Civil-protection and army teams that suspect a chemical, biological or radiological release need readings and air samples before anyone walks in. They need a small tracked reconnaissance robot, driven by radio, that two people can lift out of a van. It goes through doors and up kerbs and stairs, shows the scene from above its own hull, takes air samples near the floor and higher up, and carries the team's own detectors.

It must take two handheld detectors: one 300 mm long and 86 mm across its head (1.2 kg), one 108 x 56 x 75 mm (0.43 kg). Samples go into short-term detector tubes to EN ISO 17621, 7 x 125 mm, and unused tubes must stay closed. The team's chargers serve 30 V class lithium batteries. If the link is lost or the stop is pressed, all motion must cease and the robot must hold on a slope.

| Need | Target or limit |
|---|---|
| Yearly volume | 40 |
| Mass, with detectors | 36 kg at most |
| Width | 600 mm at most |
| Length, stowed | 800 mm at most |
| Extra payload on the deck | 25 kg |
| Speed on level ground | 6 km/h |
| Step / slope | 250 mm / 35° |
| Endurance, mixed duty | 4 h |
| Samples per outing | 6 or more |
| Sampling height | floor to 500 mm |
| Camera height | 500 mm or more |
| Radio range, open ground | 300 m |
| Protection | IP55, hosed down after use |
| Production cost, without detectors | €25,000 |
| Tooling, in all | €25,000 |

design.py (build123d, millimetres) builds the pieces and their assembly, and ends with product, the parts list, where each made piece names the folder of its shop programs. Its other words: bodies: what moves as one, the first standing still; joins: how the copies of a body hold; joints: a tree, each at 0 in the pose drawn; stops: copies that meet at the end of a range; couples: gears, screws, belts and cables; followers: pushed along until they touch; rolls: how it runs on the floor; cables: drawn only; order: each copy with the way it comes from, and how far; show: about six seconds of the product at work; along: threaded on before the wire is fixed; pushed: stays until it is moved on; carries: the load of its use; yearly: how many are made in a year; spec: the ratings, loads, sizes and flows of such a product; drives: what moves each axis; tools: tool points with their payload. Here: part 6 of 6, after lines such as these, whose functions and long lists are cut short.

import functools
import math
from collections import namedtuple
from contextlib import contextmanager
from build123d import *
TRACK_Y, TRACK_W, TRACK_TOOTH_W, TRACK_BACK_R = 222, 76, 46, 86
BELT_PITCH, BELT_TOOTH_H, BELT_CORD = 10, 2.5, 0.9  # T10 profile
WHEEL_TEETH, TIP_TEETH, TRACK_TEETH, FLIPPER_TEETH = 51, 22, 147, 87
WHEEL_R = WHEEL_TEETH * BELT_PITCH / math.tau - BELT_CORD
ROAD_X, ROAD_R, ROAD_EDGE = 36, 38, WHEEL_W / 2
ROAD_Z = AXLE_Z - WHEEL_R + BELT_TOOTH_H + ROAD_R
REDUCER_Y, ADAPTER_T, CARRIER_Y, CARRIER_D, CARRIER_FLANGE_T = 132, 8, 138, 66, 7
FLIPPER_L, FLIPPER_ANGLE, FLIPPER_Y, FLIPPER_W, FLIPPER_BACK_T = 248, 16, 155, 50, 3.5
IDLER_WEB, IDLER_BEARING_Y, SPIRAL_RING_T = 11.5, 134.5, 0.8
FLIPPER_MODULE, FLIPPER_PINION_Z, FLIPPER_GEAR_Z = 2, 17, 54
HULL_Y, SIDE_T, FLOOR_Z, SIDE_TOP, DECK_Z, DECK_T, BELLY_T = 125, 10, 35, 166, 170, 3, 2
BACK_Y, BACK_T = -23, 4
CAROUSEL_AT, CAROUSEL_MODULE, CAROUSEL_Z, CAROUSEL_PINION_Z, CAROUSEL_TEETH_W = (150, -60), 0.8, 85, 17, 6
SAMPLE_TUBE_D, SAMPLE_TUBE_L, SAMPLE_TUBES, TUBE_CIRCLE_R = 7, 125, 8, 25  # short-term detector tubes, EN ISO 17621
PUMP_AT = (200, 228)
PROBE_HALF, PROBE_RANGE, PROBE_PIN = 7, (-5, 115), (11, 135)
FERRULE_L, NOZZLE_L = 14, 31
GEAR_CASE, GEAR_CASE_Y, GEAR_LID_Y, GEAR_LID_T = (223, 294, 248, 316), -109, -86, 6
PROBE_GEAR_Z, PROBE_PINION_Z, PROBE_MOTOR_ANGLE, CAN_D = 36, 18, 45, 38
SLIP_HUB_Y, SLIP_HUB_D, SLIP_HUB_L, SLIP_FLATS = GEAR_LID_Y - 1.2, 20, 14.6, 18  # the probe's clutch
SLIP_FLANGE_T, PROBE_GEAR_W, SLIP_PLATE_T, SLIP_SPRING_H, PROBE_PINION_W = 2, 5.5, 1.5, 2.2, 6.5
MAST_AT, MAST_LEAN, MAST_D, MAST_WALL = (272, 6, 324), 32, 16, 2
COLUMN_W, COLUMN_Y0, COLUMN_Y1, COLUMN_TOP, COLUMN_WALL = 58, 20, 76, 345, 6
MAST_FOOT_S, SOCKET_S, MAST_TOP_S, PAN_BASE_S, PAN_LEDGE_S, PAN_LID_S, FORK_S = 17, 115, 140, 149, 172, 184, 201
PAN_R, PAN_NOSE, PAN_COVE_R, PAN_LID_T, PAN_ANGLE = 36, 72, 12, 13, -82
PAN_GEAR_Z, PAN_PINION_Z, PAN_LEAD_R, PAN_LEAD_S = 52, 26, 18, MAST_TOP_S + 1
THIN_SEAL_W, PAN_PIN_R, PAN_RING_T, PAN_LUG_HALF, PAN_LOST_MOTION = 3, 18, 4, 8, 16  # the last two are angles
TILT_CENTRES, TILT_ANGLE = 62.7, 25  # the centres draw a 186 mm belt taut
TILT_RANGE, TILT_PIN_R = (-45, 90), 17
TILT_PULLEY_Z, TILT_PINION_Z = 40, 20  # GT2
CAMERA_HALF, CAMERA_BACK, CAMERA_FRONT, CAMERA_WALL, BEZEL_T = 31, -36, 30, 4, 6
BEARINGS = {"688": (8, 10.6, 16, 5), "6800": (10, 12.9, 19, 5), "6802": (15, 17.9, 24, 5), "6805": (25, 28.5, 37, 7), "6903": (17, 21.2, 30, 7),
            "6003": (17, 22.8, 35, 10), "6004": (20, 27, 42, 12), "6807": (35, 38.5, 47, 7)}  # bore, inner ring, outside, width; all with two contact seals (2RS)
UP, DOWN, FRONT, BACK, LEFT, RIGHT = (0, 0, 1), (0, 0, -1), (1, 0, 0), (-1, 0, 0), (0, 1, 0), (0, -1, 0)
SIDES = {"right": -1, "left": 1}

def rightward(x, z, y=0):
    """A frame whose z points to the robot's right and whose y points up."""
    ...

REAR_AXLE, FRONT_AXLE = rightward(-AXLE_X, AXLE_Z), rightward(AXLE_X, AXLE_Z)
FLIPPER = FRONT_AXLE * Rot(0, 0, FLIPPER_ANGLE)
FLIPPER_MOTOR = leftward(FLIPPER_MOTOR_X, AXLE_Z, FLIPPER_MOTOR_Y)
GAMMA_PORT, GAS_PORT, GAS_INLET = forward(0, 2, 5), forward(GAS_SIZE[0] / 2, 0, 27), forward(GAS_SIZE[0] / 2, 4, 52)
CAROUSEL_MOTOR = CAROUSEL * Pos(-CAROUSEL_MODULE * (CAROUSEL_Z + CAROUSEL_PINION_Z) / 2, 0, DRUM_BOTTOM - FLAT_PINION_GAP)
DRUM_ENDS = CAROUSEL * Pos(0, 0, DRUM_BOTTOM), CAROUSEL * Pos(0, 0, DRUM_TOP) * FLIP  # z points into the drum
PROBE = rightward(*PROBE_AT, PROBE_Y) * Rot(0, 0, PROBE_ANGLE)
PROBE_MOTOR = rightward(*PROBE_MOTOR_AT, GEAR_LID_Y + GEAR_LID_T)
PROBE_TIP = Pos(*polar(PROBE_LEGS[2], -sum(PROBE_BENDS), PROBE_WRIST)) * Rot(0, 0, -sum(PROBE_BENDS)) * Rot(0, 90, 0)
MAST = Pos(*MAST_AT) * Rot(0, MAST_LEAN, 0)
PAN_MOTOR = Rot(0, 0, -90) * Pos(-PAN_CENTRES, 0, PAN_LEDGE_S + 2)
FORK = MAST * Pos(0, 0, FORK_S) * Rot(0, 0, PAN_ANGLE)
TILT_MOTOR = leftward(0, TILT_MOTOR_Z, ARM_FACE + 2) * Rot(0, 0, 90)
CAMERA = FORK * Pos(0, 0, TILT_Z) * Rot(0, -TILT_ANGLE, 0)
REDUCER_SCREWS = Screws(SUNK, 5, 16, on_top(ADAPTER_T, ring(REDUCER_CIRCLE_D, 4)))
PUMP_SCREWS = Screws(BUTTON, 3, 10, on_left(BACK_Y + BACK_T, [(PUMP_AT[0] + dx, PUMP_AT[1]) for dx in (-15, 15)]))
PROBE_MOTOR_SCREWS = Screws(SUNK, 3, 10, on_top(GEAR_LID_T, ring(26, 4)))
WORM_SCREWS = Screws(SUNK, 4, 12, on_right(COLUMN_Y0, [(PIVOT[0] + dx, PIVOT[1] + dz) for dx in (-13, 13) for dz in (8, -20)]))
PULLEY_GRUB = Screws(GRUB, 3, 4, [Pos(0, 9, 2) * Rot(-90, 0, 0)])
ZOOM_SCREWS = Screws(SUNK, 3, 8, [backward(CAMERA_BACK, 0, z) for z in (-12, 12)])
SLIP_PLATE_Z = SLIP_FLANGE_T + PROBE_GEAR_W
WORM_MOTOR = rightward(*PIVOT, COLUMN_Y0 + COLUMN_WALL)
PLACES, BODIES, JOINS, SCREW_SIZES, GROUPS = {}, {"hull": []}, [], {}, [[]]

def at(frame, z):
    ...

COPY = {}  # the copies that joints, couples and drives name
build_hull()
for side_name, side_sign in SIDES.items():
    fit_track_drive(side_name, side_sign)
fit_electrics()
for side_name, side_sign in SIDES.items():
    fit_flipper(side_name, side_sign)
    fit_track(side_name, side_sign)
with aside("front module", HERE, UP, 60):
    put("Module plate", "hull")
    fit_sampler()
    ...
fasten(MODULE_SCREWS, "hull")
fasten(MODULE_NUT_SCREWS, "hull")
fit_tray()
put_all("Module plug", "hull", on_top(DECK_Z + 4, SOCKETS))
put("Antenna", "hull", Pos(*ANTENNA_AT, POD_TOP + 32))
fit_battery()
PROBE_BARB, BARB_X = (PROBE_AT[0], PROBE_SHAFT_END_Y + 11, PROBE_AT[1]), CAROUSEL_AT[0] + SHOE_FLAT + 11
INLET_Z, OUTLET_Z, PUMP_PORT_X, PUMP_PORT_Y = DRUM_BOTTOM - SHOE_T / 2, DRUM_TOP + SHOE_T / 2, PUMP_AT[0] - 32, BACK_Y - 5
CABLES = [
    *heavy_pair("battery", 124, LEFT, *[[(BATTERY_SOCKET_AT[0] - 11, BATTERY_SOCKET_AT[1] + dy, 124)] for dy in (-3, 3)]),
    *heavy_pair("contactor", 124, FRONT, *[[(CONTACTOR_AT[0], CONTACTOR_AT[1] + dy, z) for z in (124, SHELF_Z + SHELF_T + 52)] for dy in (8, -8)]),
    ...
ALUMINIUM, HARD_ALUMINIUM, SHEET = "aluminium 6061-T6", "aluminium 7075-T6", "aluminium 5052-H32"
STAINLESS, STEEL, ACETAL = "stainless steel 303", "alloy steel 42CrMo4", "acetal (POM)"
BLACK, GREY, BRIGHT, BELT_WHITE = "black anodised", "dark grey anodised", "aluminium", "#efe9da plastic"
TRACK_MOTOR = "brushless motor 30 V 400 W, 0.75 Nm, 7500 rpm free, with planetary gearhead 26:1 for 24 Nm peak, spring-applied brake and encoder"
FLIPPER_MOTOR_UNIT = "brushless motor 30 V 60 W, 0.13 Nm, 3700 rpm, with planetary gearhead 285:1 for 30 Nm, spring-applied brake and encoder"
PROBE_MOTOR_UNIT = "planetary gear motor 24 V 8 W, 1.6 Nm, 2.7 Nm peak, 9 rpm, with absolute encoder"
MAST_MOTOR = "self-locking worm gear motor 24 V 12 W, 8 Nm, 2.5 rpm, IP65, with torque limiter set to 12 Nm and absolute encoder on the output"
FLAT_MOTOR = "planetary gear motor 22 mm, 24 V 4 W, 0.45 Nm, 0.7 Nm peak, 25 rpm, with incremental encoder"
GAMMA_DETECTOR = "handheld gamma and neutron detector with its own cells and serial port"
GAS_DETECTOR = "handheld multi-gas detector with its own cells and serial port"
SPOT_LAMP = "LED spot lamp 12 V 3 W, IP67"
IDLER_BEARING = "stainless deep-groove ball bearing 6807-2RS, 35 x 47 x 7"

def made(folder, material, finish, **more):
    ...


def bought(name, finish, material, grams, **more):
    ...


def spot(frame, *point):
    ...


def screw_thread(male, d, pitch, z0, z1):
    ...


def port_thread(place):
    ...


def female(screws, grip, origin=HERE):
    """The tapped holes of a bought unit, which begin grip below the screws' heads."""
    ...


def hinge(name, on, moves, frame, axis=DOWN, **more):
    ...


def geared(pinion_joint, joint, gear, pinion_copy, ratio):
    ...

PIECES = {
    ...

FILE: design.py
    "Wheel boss": made("wheel_boss", ALUMINIUM, BLACK),
    "Boss spacer": made("boss_spacer", ALUMINIUM, BRIGHT),
    "Twin axle": made("twin_axle", HARD_ALUMINIUM, BLACK),
    "Wheel sleeve": made("wheel_sleeve", HARD_ALUMINIUM, BLACK),
    "Tip wheel": made("tip_wheel", "PA12", "black plastic"),
    "Front hub": made("front_hub", HARD_ALUMINIUM, BLACK),
    "Hub spacer": made("hub_spacer", ALUMINIUM, BRIGHT),
    "Flipper pulley": made("flipper_pulley", "PA12", "black plastic"),
    "Front end washer": made("front_end_washer", STAINLESS, "stainless steel"),
    "Main wheel": made("main_wheel", "PP", "black plastic"),
    "Hub cap": made("hub_cap", ALUMINIUM, BLACK),
    "Rear end washer": made("rear_end_washer", STAINLESS, "stainless steel"),
    "Track slide right": made("track_slide_right", ALUMINIUM, GREY),
    "Road bracket": made("road_bracket", ALUMINIUM, BLACK),
    "Road wheel": made("road_wheel", ACETAL, "black plastic"),
    "Track slide left": made("track_slide_left", ALUMINIUM, GREY),
    "Module plate": made("module_plate", ALUMINIUM, BLACK),
    "Rail": made("rail", ALUMINIUM, BLACK),
    "Module board": made("module_board", "FR4", "green plastic"),
    "Back plate": made("back_plate", ALUMINIUM, BLACK),
    "Sampler frame": made("sampler_frame", ALUMINIUM, BRIGHT),
    "Carousel foot": made("carousel_foot", ALUMINIUM, BRIGHT),
    "Carousel stub": made("carousel_stub", STAINLESS, "stainless steel"),
    "Seal shoe": made("seal_shoe", "PTFE", "white plastic"),
    "Carousel hub": made("carousel_hub", ACETAL, "black plastic"),
    "Carousel disc": made("carousel_disc", ALUMINIUM, GREY),
    "Carousel gear": made("carousel_gear", ALUMINIUM, GREY),
    "Shoe spring": made("shoe_spring", "stainless steel 304", "stainless steel"),
    "Carousel bracket": made("carousel_bracket", ALUMINIUM, BRIGHT),
    "Carousel pinion": made("carousel_pinion", "brass C360", "brass"),
    "Plinth": made("plinth", "PA12", "black paint"),
    "Exhaust block": made("exhaust_block", ALUMINIUM, BRIGHT),
    "Probe pillar": made("probe_pillar", ALUMINIUM, BLACK),
    "Gear case": made("gear_case", ALUMINIUM, BLACK),
    "Probe knuckle": made("probe_knuckle", ALUMINIUM, BLACK),
    "Probe shaft": made("probe_shaft", STAINLESS, "stainless steel"),
    "Probe tube": made("probe_tube", ALUMINIUM, BLACK),
    "Ferrule": made("ferrule", ALUMINIUM, BLACK, threads=[screw_thread(True, 8, 1, FERRULE_L + 2, FERRULE_L + 8)]),
    "Nozzle": made("nozzle", STAINLESS, "stainless steel", threads=[screw_thread(False, 8, 1, 0, 10)]),
    "Probe gear": made("probe_gear", "brass C360", "brass"),
    "Slip hub": made("slip_hub", STAINLESS, "stainless steel", threads=[screw_thread(True, SLIP_HUB_D, 1, SLIP_PLATE_Z + SLIP_PLATE_T, SLIP_HUB_L)]),
    "Slip plate": made("slip_plate", "stainless steel 304", "stainless steel"),
    "Gear lid": made("gear_lid", ALUMINIUM, BLACK),
    "Probe pinion": made("probe_pinion", STAINLESS, "stainless steel"),
    "Motor can": made("motor_can", ALUMINIUM, BLACK),
    "Sampler case": made("sampler_case", "PA12", "black paint"),
    "Handle": made("handle", ALUMINIUM, BLACK),
    "Sampler door": made("sampler_door", SHEET, BLACK),
    "Door gasket": made("door_gasket", "foam", "black rubber"),
    "Column": made("column", ALUMINIUM, BLACK),
    "Mast knuckle": made("mast_knuckle", ALUMINIUM, BLACK),
    "Mast tube": made("mast_tube", HARD_ALUMINIUM, BLACK),
    "Cheek": made("cheek", ALUMINIUM, BLACK),
    "Column lid": made("column_lid", SHEET, BLACK),
    "Mast socket": made("mast_socket", ALUMINIUM, BLACK),
    "Pan housing": made("pan_housing", ALUMINIUM, BLACK),
    "Motor cup": made("motor_cup", ALUMINIUM, BLACK),
    "Pan pinion": made("pan_pinion", STAINLESS, "stainless steel"),
    "Fork base": made("fork_base", ALUMINIUM, BLACK),
    "Pan axle": made("pan_axle", HARD_ALUMINIUM, BLACK),
    "Fork arm": made("fork_arm", ALUMINIUM, BLACK),
    "Camera case": made("camera_case", ALUMINIUM, BLACK),
    "Drive trunnion": made("drive_trunnion", STAINLESS, "stainless steel"),
    "Cable trunnion": made("cable_trunnion", STAINLESS, "stainless steel"),
    "Bezel": made("bezel", ALUMINIUM, BLACK),
    "Lamp block": made("lamp_block", "PA12", "black plastic"),
    "Arm cover": made("arm_cover", "PA12", "black plastic"),
    "Pan lid": made("pan_lid", ALUMINIUM, BLACK),
    "Pan stop ring": made("pan_stop_ring", ALUMINIUM, BRIGHT),
    "Pan gear": made("pan_gear", HARD_ALUMINIUM, BLACK),
    "Tray post": made("tray_post", ALUMINIUM, BLACK),
    "Tray": made("tray", ALUMINIUM, BLACK),
    "Gamma cradle": made("gamma_cradle", "PA12", "black plastic"),
    "Gas cradle": made("gas_cradle", "PA12", "black plastic"),
    "Shaft seal 25": bought("radial lip seal 25 x 35 x 7 FKM", "black rubber", "rubber FKM", 6),
    "O-ring 46x2": {"bought": "ORING 46x2"},
    "Key 8x7x32": bought("parallel key DIN 6885 A 8x7x32", "steel", "steel C45", 13),
    "Clutch lining": bought("friction lining 40 x 70 x 2", "brown plastic", "bakelite", 10),
    "Disc spring": bought("disc spring DIN 2093 C 80, 80 x 41 x 2.25, set to 4.7 kN", "blackened steel", "spring steel", 66),
    "Slotted nut M40": bought("self-locking slotted nut KM8, M40 x 1.5", "steel", "steel", 90, threads=[screw_thread(False, 40, 1.5, 0, 9)]),
    "Magnet ring": bought("magnetic encoder ring 24 x 40, absolute track", "steel", "steel", 45),
    "Flipper motor": bought(FLIPPER_MOTOR_UNIT, "steel", "steel", 1330, threads=female(REDUCER_SCREWS, ADAPTER_T)),
    "Flipper motor shaft": bought(FLIPPER_MOTOR_UNIT, "steel", "steel", 85),
    "Wide washer M4": bought("heavy washer M4, 14 x 2", "steel", "stainless steel 304", 1),
    "Read head": bought("absolute magnetic encoder read head 5 V, 14 bit", "black plastic", "PC", 15),
    "Motor driver": bought("brushless servo driver 10-50 V 25 A, 50 A peak, CAN, with encoder input, safe torque off, and a brake switch that has its own supply terminal", "black plastic", "aluminium", 85),
    "Driving camera": bought("driving camera 12 V 1 W, M12 body, IP67", "black plastic", "aluminium", 20, threads=[screw_thread(True, 12, 1.5, 0, -22)]),
    "Panel nut M12": bought("panel nut M12 x 1.5", "steel", "brass", 2, threads=[screw_thread(False, 12, 1.5, 0, 3)]),
    "Driving lamp": bought("LED lamp 12 V 2 W, M12 body, IP67", "aluminium", "aluminium", 12, threads=[screw_thread(True, 12, 1.5, 0, -22)]),
    "O-ring 78x2": {"bought": "ORING 78x2"},
    "Key 5x5x16": bought("parallel key DIN 6885 A 5x5x16", "steel", "steel C45", 3),
    "Circlip 35": bought("circlip DIN 472 35 x 1.5", "blackened steel", "spring steel", 4, flexible=True),
    "Circlip 42": bought("circlip DIN 472 42 x 1.75", "blackened steel", "spring steel", 5, flexible=True),
    "Shim 36x42": bought("bearing shim ring 36 x 42 x 1", "steel", "spring steel", 3),
    "Shaft seal 22": bought("radial lip seal 22 x 32 x 7 FKM", "black rubber", "rubber FKM", 5),
    "Shaft seal 18": bought("springless lip seal G 18 x 24 x 3", "black rubber", "rubber NBR", 1.2),
    "Shaft seal 12": bought("springless lip seal G 12 x 19 x 3", "black rubber", "rubber NBR", 1),
    "Track motor": bought(TRACK_MOTOR, "steel", "steel", 1180, threads=female(REDUCER_SCREWS, ADAPTER_T)),
    "Track motor shaft": bought(TRACK_MOTOR, "steel", "steel", 60),
    "Gap pad": bought("thermal gap pad 3 W/mK, 42 x 36 x 1.5, with one tacky and one sliding, film-clad face", "grey rubber", "silicone rubber", 7),
    "Sealing washer M4": bought("bonded sealing washer M4, 4.1 x 7.2 x 1", "steel", "stainless steel 316", 0.2),
    "Sealing washer M6": bought("bonded sealing washer M6, 6.2 x 11 x 1", "steel", "stainless steel 316", 0.4),
    "Washer M5": {"bought": "ISO7089 M5"},
    "Key 5x5x18": bought("parallel key DIN 6885 A 5x5x18", "steel", "steel C45", 3),
    "Standoff": {"bought": "STANDOFF M3x12"},
    "Vent": bought("PTFE membrane vent M12 x 1.5", "black plastic", "PA6", 3, threads=[screw_thread(True, 12, 1.5, 0, -10)]),
    "Battery": bought("lithium-ion battery 8S5P 29.6 V 15 Ah 444 Wh with protection board, thermistor, 40 A fuse, blind-mate plug and pull strap", "blue plastic", "PVC", 2750),
    "Battery socket": bought("floating blind-mate battery socket, 2 poles, 60 V 60 A", "black plastic", "PA6", 18),
    "Battery rest": bought("EPDM square cord 10 x 10, cut to 90", "black rubber", "rubber EPDM", 10),
    "Contactor": bought("sealed DC contactor 100 V 50 A, coil 12 V 4 W", "black plastic", "PA6", 100),
    "Brake chopper": bought("shunt regulator 12-60 V set to 36 V, with 3.3 ohm braking resistor, 390 W peak, 50 W continuous, and temperature output", "aluminium", "aluminium", 120),
    "Computer": bought("embedded computer 9-48 V 12 W with CAN, Ethernet switch, video encoder and inertial unit", "aluminium", "aluminium", 210),
    "Radio": bought("data and video radio 2.4 GHz 100 mW, 12 V 5 W", "aluminium", "aluminium", 120),
    "Clinch nut": bought("blind self-clinching nut M6, closed end", "steel", "stainless steel 303", 4, threads=[screw_thread(False, 6, 1, -1.4, 7.8)]),
    "Clinch nut M5": bought("blind self-clinching nut M5, closed end", "steel", "stainless steel 303", 3, threads=[screw_thread(False, 5, 0.8, -1.4, 7.8)]),
    "Module socket": bought("sealed keyed panel socket, 12 poles, 60 V 5 A", "steel", "brass", 25, threads=[screw_thread(True, 16, 1.5, 0, -18), screw_thread(True, 15, 1, 4, 14)]),
    "Panel nut M16": bought("panel nut M16 x 1.5", "steel", "brass", 3, threads=[screw_thread(False, 16, 1.5, 0, 3)]),
    "Ring nut M22": bought("ring nut M22 x 1.5", "black plastic", "PA6", 1, threads=[screw_thread(False, 22, 1.5, 0, 3)]),
    "Stop button": bought("emergency stop button 22 mm, 30 V 3 A, IP67", "red plastic", "PA6", 35, threads=[screw_thread(True, 22, 1.5, 0, -6)]),
    "Main switch": bought("rotary battery switch 22 mm, 48 V 50 A, IP67", "black plastic", "PA6", 45, threads=[screw_thread(True, 22, 1.5, 0, -6)]),
    "Charging socket": bought("sealed keyed charging socket M16 with cap, 60 V 8 A", "black plastic", "PA6", 14, threads=[screw_thread(True, 16, 1.5, 0, -5)]),
    "Antenna socket": bought("TNC bulkhead socket 50 ohm with lightning arrester", "steel", "brass", 40, threads=[screw_thread(True, 12, 1.5, 0, -14), screw_thread(True, 11, 0.907, 32, 42)]),
    "Key 6x6x25": bought("parallel key DIN 6885 A 6x6x25", "steel", "steel C45", 7),
    "Nut M3": {"bought": "ISO4032 M3"},
    "Slotted nut M20": bought("slotted nut KM4, M20 x 1", "steel", "stainless steel 304", 20, threads=[screw_thread(False, 20, 1, 0, 6)]),
    "Circlip 20": bought("circlip DIN 471 20 x 1.2", "steel", "spring steel", 1.5, flexible=True),
    "Spiral ring 35": bought("single-turn spiral retaining ring for a 35 mm shaft, 0.8 thick", "steel", "stainless spring steel 301", 1.6, flexible=True),
    "Spiral ring 47": bought("single-turn spiral retaining ring for a 47 mm bore, 0.8 thick", "steel", "stainless spring steel 301", 2.5, flexible=True),
    "Flipper belt": bought("endless T10 timing belt 870 x 50, steel cord, with guide rib and 29 welded cleats", BELT_WHITE, "TPU", 335),
    "Washer M6": {"bought": "ISO7089 M6"},
    "Track": bought("endless T10 timing belt 1470 x 76, steel cord, with two K10 guides and 49 welded cleats", BELT_WHITE, "TPU", 1215),
    "Hose barb": bought("hose barb M5 with seal, for hose of 3 mm bore", "steel", "stainless steel 316", 2, threads=[screw_thread(True, 5, 0.8, 0, -5)]),
    "O-ring 3x1.5": {"bought": "ORING 3x1.5"},
    "Sample tube": bought("short-term detector tube 7 x 125, EN ISO 17621", "clear", "glass", 6),
    "Tube seal": bought("flanged FKM holder for 7 mm detector tubes, for an 11 mm bore", "black rubber", "rubber FKM", 0.7),
    "Dowel 4x16": {"bought": "ISO2338 4x16"},
    "Dowel 4x30": {"bought": "ISO2338 4x30"},
    "Thumb screw": bought("knurled thumb screw DIN 464 M4x10", "stainless steel", "stainless steel 303", 8, threads=[screw_thread(True, 4, 0.7, 0, -10)]),
    "Sealant bead": bought("polyurethane sealant, gunned in", "black rubber", "rubber", 1),
    "Flat motor": bought(FLAT_MOTOR, "steel", "steel", 88),
    "Flat motor shaft": bought(FLAT_MOTOR, "steel", "steel", 2),
    "Home magnet": bought("neodymium disc magnet 4 x 2", "chrome", "steel", 0.2),
    "Home switch": bought("potted Hall switch 3-24 V, open collector, with lead, 18 x 8 x 2", "black plastic", "PA6", 1),
    "Pump": bought("diaphragm sampling pump 24 V 3 W, 1 l/min, with filter, check valve and flow sensor", "grey plastic", "PPS-GF40", 110, threads=female(PUMP_SCREWS, BACK_T, rightward(*PUMP_AT, BACK_Y))),
    "Gland": {"bought": "GLAND M12", "finish": "black plastic"},
    "Gland M10": bought("cable gland M10 x 1, IP68, for cables of 4 to 6 mm", "black plastic", "PA6", 3, threads=[screw_thread(True, 10, 1, 0, -6)]),
    "Head socket": bought("sealed keyed panel socket, 19 poles, 60 V 3 A", "steel", "brass", 25, threads=[screw_thread(True, 16, 1.5, 0, -18), screw_thread(True, 15, 1, 4, 14)]),
    "Head plug": bought("sealed keyed cable plug, 19 poles, 60 V 3 A", "dark grey paint", "brass", 45, threads=[screw_thread(False, 15, 1, 0, 10)]),
    "Motor socket": bought("M12 panel socket, Y-coded, 8 poles, 50 V, 6 A on its four power poles, IP67", "steel", "brass", 12, threads=[screw_thread(True, 12, 1.5, 0, -14), screw_thread(True, 12, 1, 4, 13)]),
    "Motor plug": bought("M12 cable plug, Y-coded, 8 poles, 50 V, 6 A on its four power poles, IP67", "black plastic", "PA6", 14, threads=[screw_thread(False, 12, 1, 0, 9)]),
    "Cable clip": bought("P-clip for a 6 mm cable, 10 wide, M4", "black plastic", "PA6", 1),
    "Silencer": bought("sintered exhaust silencer M5", "steel", "stainless steel 316", 2, threads=[screw_thread(True, 5, 0.8, 0, -5)]),
    "Plain bush": bought("flanged polymer plain bearing 12 x 14 x 7", "grey plastic", "acetal (POM)", 1),
    "Grease plug": bought("hexagon socket plug M10 x 1", "stainless steel", "stainless steel 303", 3, threads=[screw_thread(True, 10, 1, 0, -6)]),
    "O-ring 9x1.5": {"bought": "ORING 9x1.5"},
    "Key 3x3x8": bought("parallel key DIN 6885 A 3x3x8", "steel", "steel C45", 0.5),
    "Disc spring 40": bought("disc spring DIN 2093 B 40, 40 x 20.4 x 1.5, set to 1.6 kN", "blackened steel", "spring steel", 11),
    "Thin nut M20": bought("thin hexagon nut M20 x 1, 27 across flats, 3 high", "steel", "stainless steel 303", 7, threads=[screw_thread(False, 20, 1, 0, 3)]),
    "Probe motor": bought(PROBE_MOTOR_UNIT, "steel", "steel", 215, threads=female(PROBE_MOTOR_SCREWS, GEAR_LID_T)),
    "Probe motor shaft": bought(PROBE_MOTOR_UNIT, "steel", "steel", 7),
    "Circlip 12": bought("circlip DIN 471 12 x 1", "steel", "spring steel", 0.5, flexible=True),
    "Insert M3": {"bought": "INSERT M3x6"},
    "Insert M4": {"bought": "INSERT M4x8"},
    "Mast motor": bought(MAST_MOTOR, "steel", "steel", 430, threads=female(WORM_SCREWS, COLUMN_WALL, WORM_MOTOR)),
    "Mast motor shaft": bought(MAST_MOTOR, "steel", "steel", 40),
    "Grommet": bought("cable grommet for an 8 mm hole", "black rubber", "rubber", 0.2),
    "Cross pin": bought("hardened dowel pin ISO 8734 4 m6 x 24", "steel", "bearing steel 100Cr6", 2.4),
    "Stop pin": bought("hardened dowel pin ISO 8734 3 m6 x 10", "steel", "stainless steel 420", 0.55),
    "Zoom camera": bought("zoom block camera 10x, 12 V 3 W, with serial control", "black plastic", "aluminium", 110, threads=female(ZOOM_SCREWS, CAMERA_WALL)),
    "Window": bought("glass window 32 x 2, coated", "clear", "glass", 4),
    "Lamp": bought(SPOT_LAMP, "black paint", "aluminium", 35),
    "Lamp lens": bought(SPOT_LAMP, "white plastic", "PC", 2),
    "Pyrometer": bought("infrared pyrometer head 12 V 0.2 W, 0 to 5 V output, 12 mm body", "chrome", "stainless steel 304", 40),
    "Port plug": bought("blanking plug for a 12 mm sensor port", "dark grey plastic", "PA6", 1.5),
    "Tilt pinion": bought("GT2 timing pulley, 20 teeth, 4 mm D bore", "aluminium", "aluminium", 2),
    "Tilt pulley": bought("GT2 timing pulley, 40 teeth, bore 10", "aluminium", "aluminium", 10, threads=female(PULLEY_GRUB, 0)),
    "Tilt belt": bought("GT2 timing belt 186 x 6", "black rubber", "rubber", 2),
    "Gamma detector": bought(GAMMA_DETECTOR, "white plastic", "aluminium", 950),
    "Gamma boot": bought(GAMMA_DETECTOR, "black rubber", "rubber", 170),
    "Gamma end cap": bought(GAMMA_DETECTOR, "black plastic", "PC", 45, threads=[port_thread(GAMMA_PORT)]),
    "Gamma keypad": bought(GAMMA_DETECTOR, "#3c4656 plastic", "PC", 10),
    "Lead plug": bought("keyed cable plug M8, 4 poles", "chrome", "brass", 12, threads=[screw_thread(False, 8, 1, 0, 8)]),
    "Gas detector": bought(GAS_DETECTOR, "#f2cf2e plastic", "PC", 420),
    "Gas display": bought(GAS_DETECTOR, "#8d8b88 plastic", "PC", 6),
    "Gas port": bought(GAS_DETECTOR, "black plastic", "PC", 4, threads=[port_thread(GAS_PORT)]),
    "Interface box": bought("two-port serial to Ethernet server 12-48 V 3 W, IP66", "black plastic", "PC", 240),
    "Long cord": bought("shock cord 4 mm, cut to 280 and stretched to 330", "white plastic", "rubber", 4),
    "Short cord": bought("shock cord 4 mm, cut to 170 and stretched to 200", "white plastic", "rubber", 2.5),
    "Gas cord": bought("shock cord 4 mm, cut to 220 and stretched to 280", "white plastic", "rubber", 3),
    "Gamma strap": bought("hook-and-loop cinch strap 20 x 450", "black plastic", "fabric", 8),
    "Module plug": bought("sealed keyed cable plug, 12 poles, 60 V 5 A", "dark grey paint", "brass", 45, threads=[screw_thread(False, 15, 1, 0, 10)]),
    "Antenna": bought("whip antenna 2.4 GHz with knuckle and TNC plug", "black plastic", "PVC", 85, threads=[screw_thread(False, 11, 0.907, 0, 10)]),
    **{f"Bearing {size} {part}": {"bought": f"BEARING {size}"} for size in BEARINGS if size != "6807" for part in ("inner", "outer")},
    "Bearing 6807 inner": bought(IDLER_BEARING, "steel", "stainless steel 420", 11),
    "Bearing 6807 outer": bought(IDLER_BEARING, "steel", "stainless steel 420", 18),
    **{name: {"bought": f"{kind} M{d}x{length}", "finish": "stainless steel"} for name, (kind, d, length) in SCREW_SIZES.items()},
}

JOINTS = [
    hinge("flippers", "hull", "flippers", FLIPPER, UP, range=[-50 - FLIPPER_ANGLE, 180 - FLIPPER_ANGLE]),  # they stow level between hull and tracks
    hinge("flipper pinion", "hull", "flipper pinion", FLIPPER_MOTOR, DOWN),
    hinge("probe", "hull", "probe", PROBE, DOWN, range=list(PROBE_RANGE)),
    hinge("probe pinion", "hull", "probe pinion", PROBE_MOTOR, DOWN),
    hinge("carousel", "hull", "carousel", DRUM_ENDS[0], DOWN),
    hinge("carousel pinion", "hull", "carousel pinion", CAROUSEL_MOTOR, DOWN),
    hinge("mast", "hull", "mast", MAST, LEFT, range=[-MAST_LEAN, 90 - MAST_LEAN]),
    hinge("pan", "mast", "fork", FORK, UP, range=[-180 - PAN_ANGLE, 180 - PAN_ANGLE]),
    hinge("pan pinion", "mast", "pan pinion", MAST * PAN_MOTOR, UP),
    hinge("pan stop ring", "mast", "pan stop ring", at(MAST, PAN_LID_S), UP, range=[-PAN_LOST_MOTION, PAN_LOST_MOTION]),
    hinge("tilt", "fork", "camera", CAMERA, RIGHT, range=[end - TILT_ANGLE for end in TILT_RANGE]),
    hinge("tilt pinion", "fork", "tilt pinion", FORK * TILT_MOTOR, DOWN),
]
COUPLES = [
    geared("flipper pinion", "flippers", "Flipper gear-1", "Flipper pinion-1", FLIPPER_GEAR_Z / FLIPPER_PINION_Z),
    geared("probe pinion", "probe", "Probe gear-1", "Probe pinion-1", PROBE_GEAR_Z / PROBE_PINION_Z),
    geared("carousel pinion", "carousel", "Carousel gear-1", "Carousel pinion-1", CAROUSEL_Z / CAROUSEL_PINION_Z),
    geared("pan pinion", "pan", "Pan gear-1", "Pan pinion-1", PAN_GEAR_Z / PAN_PINION_Z),
    {"follows": "tilt pinion", "drive": "tilt", "ratio": TILT_PULLEY_Z / TILT_PINION_Z, "between": ["Tilt pinion-1", "Tilt pulley-1"], "belt": "Tilt belt-1"},
]
DRIVES = [
    {"joint": "flippers", "by": COPY["flipper motor"], "rated": 75, "peak": 90, "speed": 24, "brake": True},  # 0.13 N m x 285 x 54 / 17 at 64%; the clutch sets the peak
    {"joint": "probe", "by": COPY["probe motor"], "rated": 3, "peak": 5, "speed": 25},  # the clutch sets the peak and slips under a knock
    {"joint": "carousel", "by": COPY["carousel motor"], "rated": 2, "peak": 3, "speed": 30},
    {"joint": "mast", "by": COPY["mast motor"], "rated": 8, "peak": 12, "speed": 15},  # the worm locks itself; the torque limiter sets the peak and slips under a knock
    {"joint": "pan", "by": COPY["pan motor"], "rated": 0.8, "peak": 1.3, "speed": 60},
    {"joint": "tilt", "by": COPY["tilt motor"], "rated": 0.8, "peak": 1.3, "speed": 60},
]
for side_name, side_sign in SIDES.items():
    track, front, road, tip, idler = (f"{side_name} {part}" for part in ("track", "front wheel", "road wheel", "tip wheel", "idler"))
    drive_wheel, pulley, flipper_belt = (COPY[f"{side_name} {part}"] for part in ("drive wheel", "pulley", "flipper belt"))
    JOINTS += [
        hinge(track, "hull", f"{side_name} drive wheel", at(REAR_AXLE, -side_sign * TRACK_Y)),
        hinge(front, "flippers", front, at(FRONT_AXLE, -side_sign * TRACK_Y)),
        hinge(road, "hull", road, rightward(ROAD_X, ROAD_Z, side_sign * TRACK_Y)),
        hinge(tip, "flippers", tip, FLIPPER * Pos(FLIPPER_L, 0, -side_sign * FLIPPER_Y)),
        hinge(idler, "flippers", idler, at(FRONT_AXLE, -side_sign * IDLER_BEARING_Y)),
    ]
    COUPLES += [
        {"follows": front, "drive": track, "ratio": 1, "between": [COPY[front], drive_wheel], "belt": COPY[track]},
        {"follows": road, "drive": track, "ratio": (WHEEL_R + BELT_CORD) / ROAD_R, "between": [COPY[road], drive_wheel], "belt": COPY[track]},
        {"follows": tip, "drive": front, "ratio": WHEEL_TEETH / TIP_TEETH, "between": [COPY[tip], pulley], "belt": flipper_belt},
        {"follows": idler, "drive": front, "ratio": 1, "between": [COPY[idler], pulley], "belt": flipper_belt},
    ]
    DRIVES.append({"joint": track, "by": COPY[f"{side_name} motor"], "rated": 16, "peak": 24, "speed": 1180, "brake": True})  # 6 km/h; the driver keeps to the gearhead's peak

product = {
    "name": "Tracked CBRN reconnaissance robot",
    "yearly": 40,
    "pieces": PIECES,
    "bodies": BODIES,
    "joins": JOINS,
    "joints": JOINTS,
    "couples": COUPLES,
    "followers": [{"joint": "pan stop ring", "between": ["Pan stop ring-1", COPY["pan pin"]], "pushed": True}],
    "stops": [{"joint": "pan stop ring", "at": way * PAN_LOST_MOTION, "between": ["Pan stop ring-1", "Pan lid-1"]} for way in (-1, 1)],
    "drives": DRIVES,
    "tools": [{"on": "Deck-1", "at": [0, 0, DECK_Z], "payload_kg": 25},
              {"on": "Nozzle-1", "at": spot(PROBE * PROBE_TIP, 0, 0, 0), "payload_kg": 0.1},
              {"on": "Bezel-1", "at": spot(CAMERA, CAMERA_FRONT + BEZEL_T, 0, 0), "payload_kg": 0.2}],
    "rolls": {"along": [1, 0, 0], "wheels": [[f"{name} track", COPY[f"{name} drive wheel"]] for name in SIDES]},
    "carries": [{"on": ["Deck-1"], "newtons": 250}],
    "cables": CABLES,
    "order": GROUPS[0],
    "show": [
        {"move": {"roll": 400, "flippers": 40, "mast": -25, "pan": 82, "tilt": -25}, "seconds": 1.8},
        {"move": {"flippers": 125, "pan": 200}, "seconds": 1.2},
        {"move": {"probe": 108, "mast": 15, "pan": 40, "tilt": -50}, "seconds": 1.6},
        {"move": {"carousel": 360 / SAMPLE_TUBES}, "seconds": 0.6},
        {"move": {"probe": 0, "mast": 0, "pan": 0, "tilt": 0, "flippers": 0}, "seconds": 1.6},
    ],
    # The pump draws the sample through, so that the 0.2 bar of the flows are below the air's pressure
    "spec": {"grams": 36000, "size": [None, 520, None], "volts": 30, "ip": 55, "run_hours": 4, "watts": 110,
             "flows": [{"of": "air", "bar": 0.2, "in": spot(PROBE * PROBE_TIP, 0, 0, -1), "out": [PROBE_BARB[0], PROBE_BARB[1] - 1, PROBE_BARB[2]], "bore": 2},
                       {"of": "air", "bar": 0.2, "in": [BARB_X - 1, CAROUSEL_AT[1], INLET_Z], "out": [BARB_X - 1, CAROUSEL_AT[1], OUTLET_Z], "bore": 2,
                        "open": {"carousel": 0}, "shut": {"carousel": 180 / SAMPLE_TUBES}}]},
}
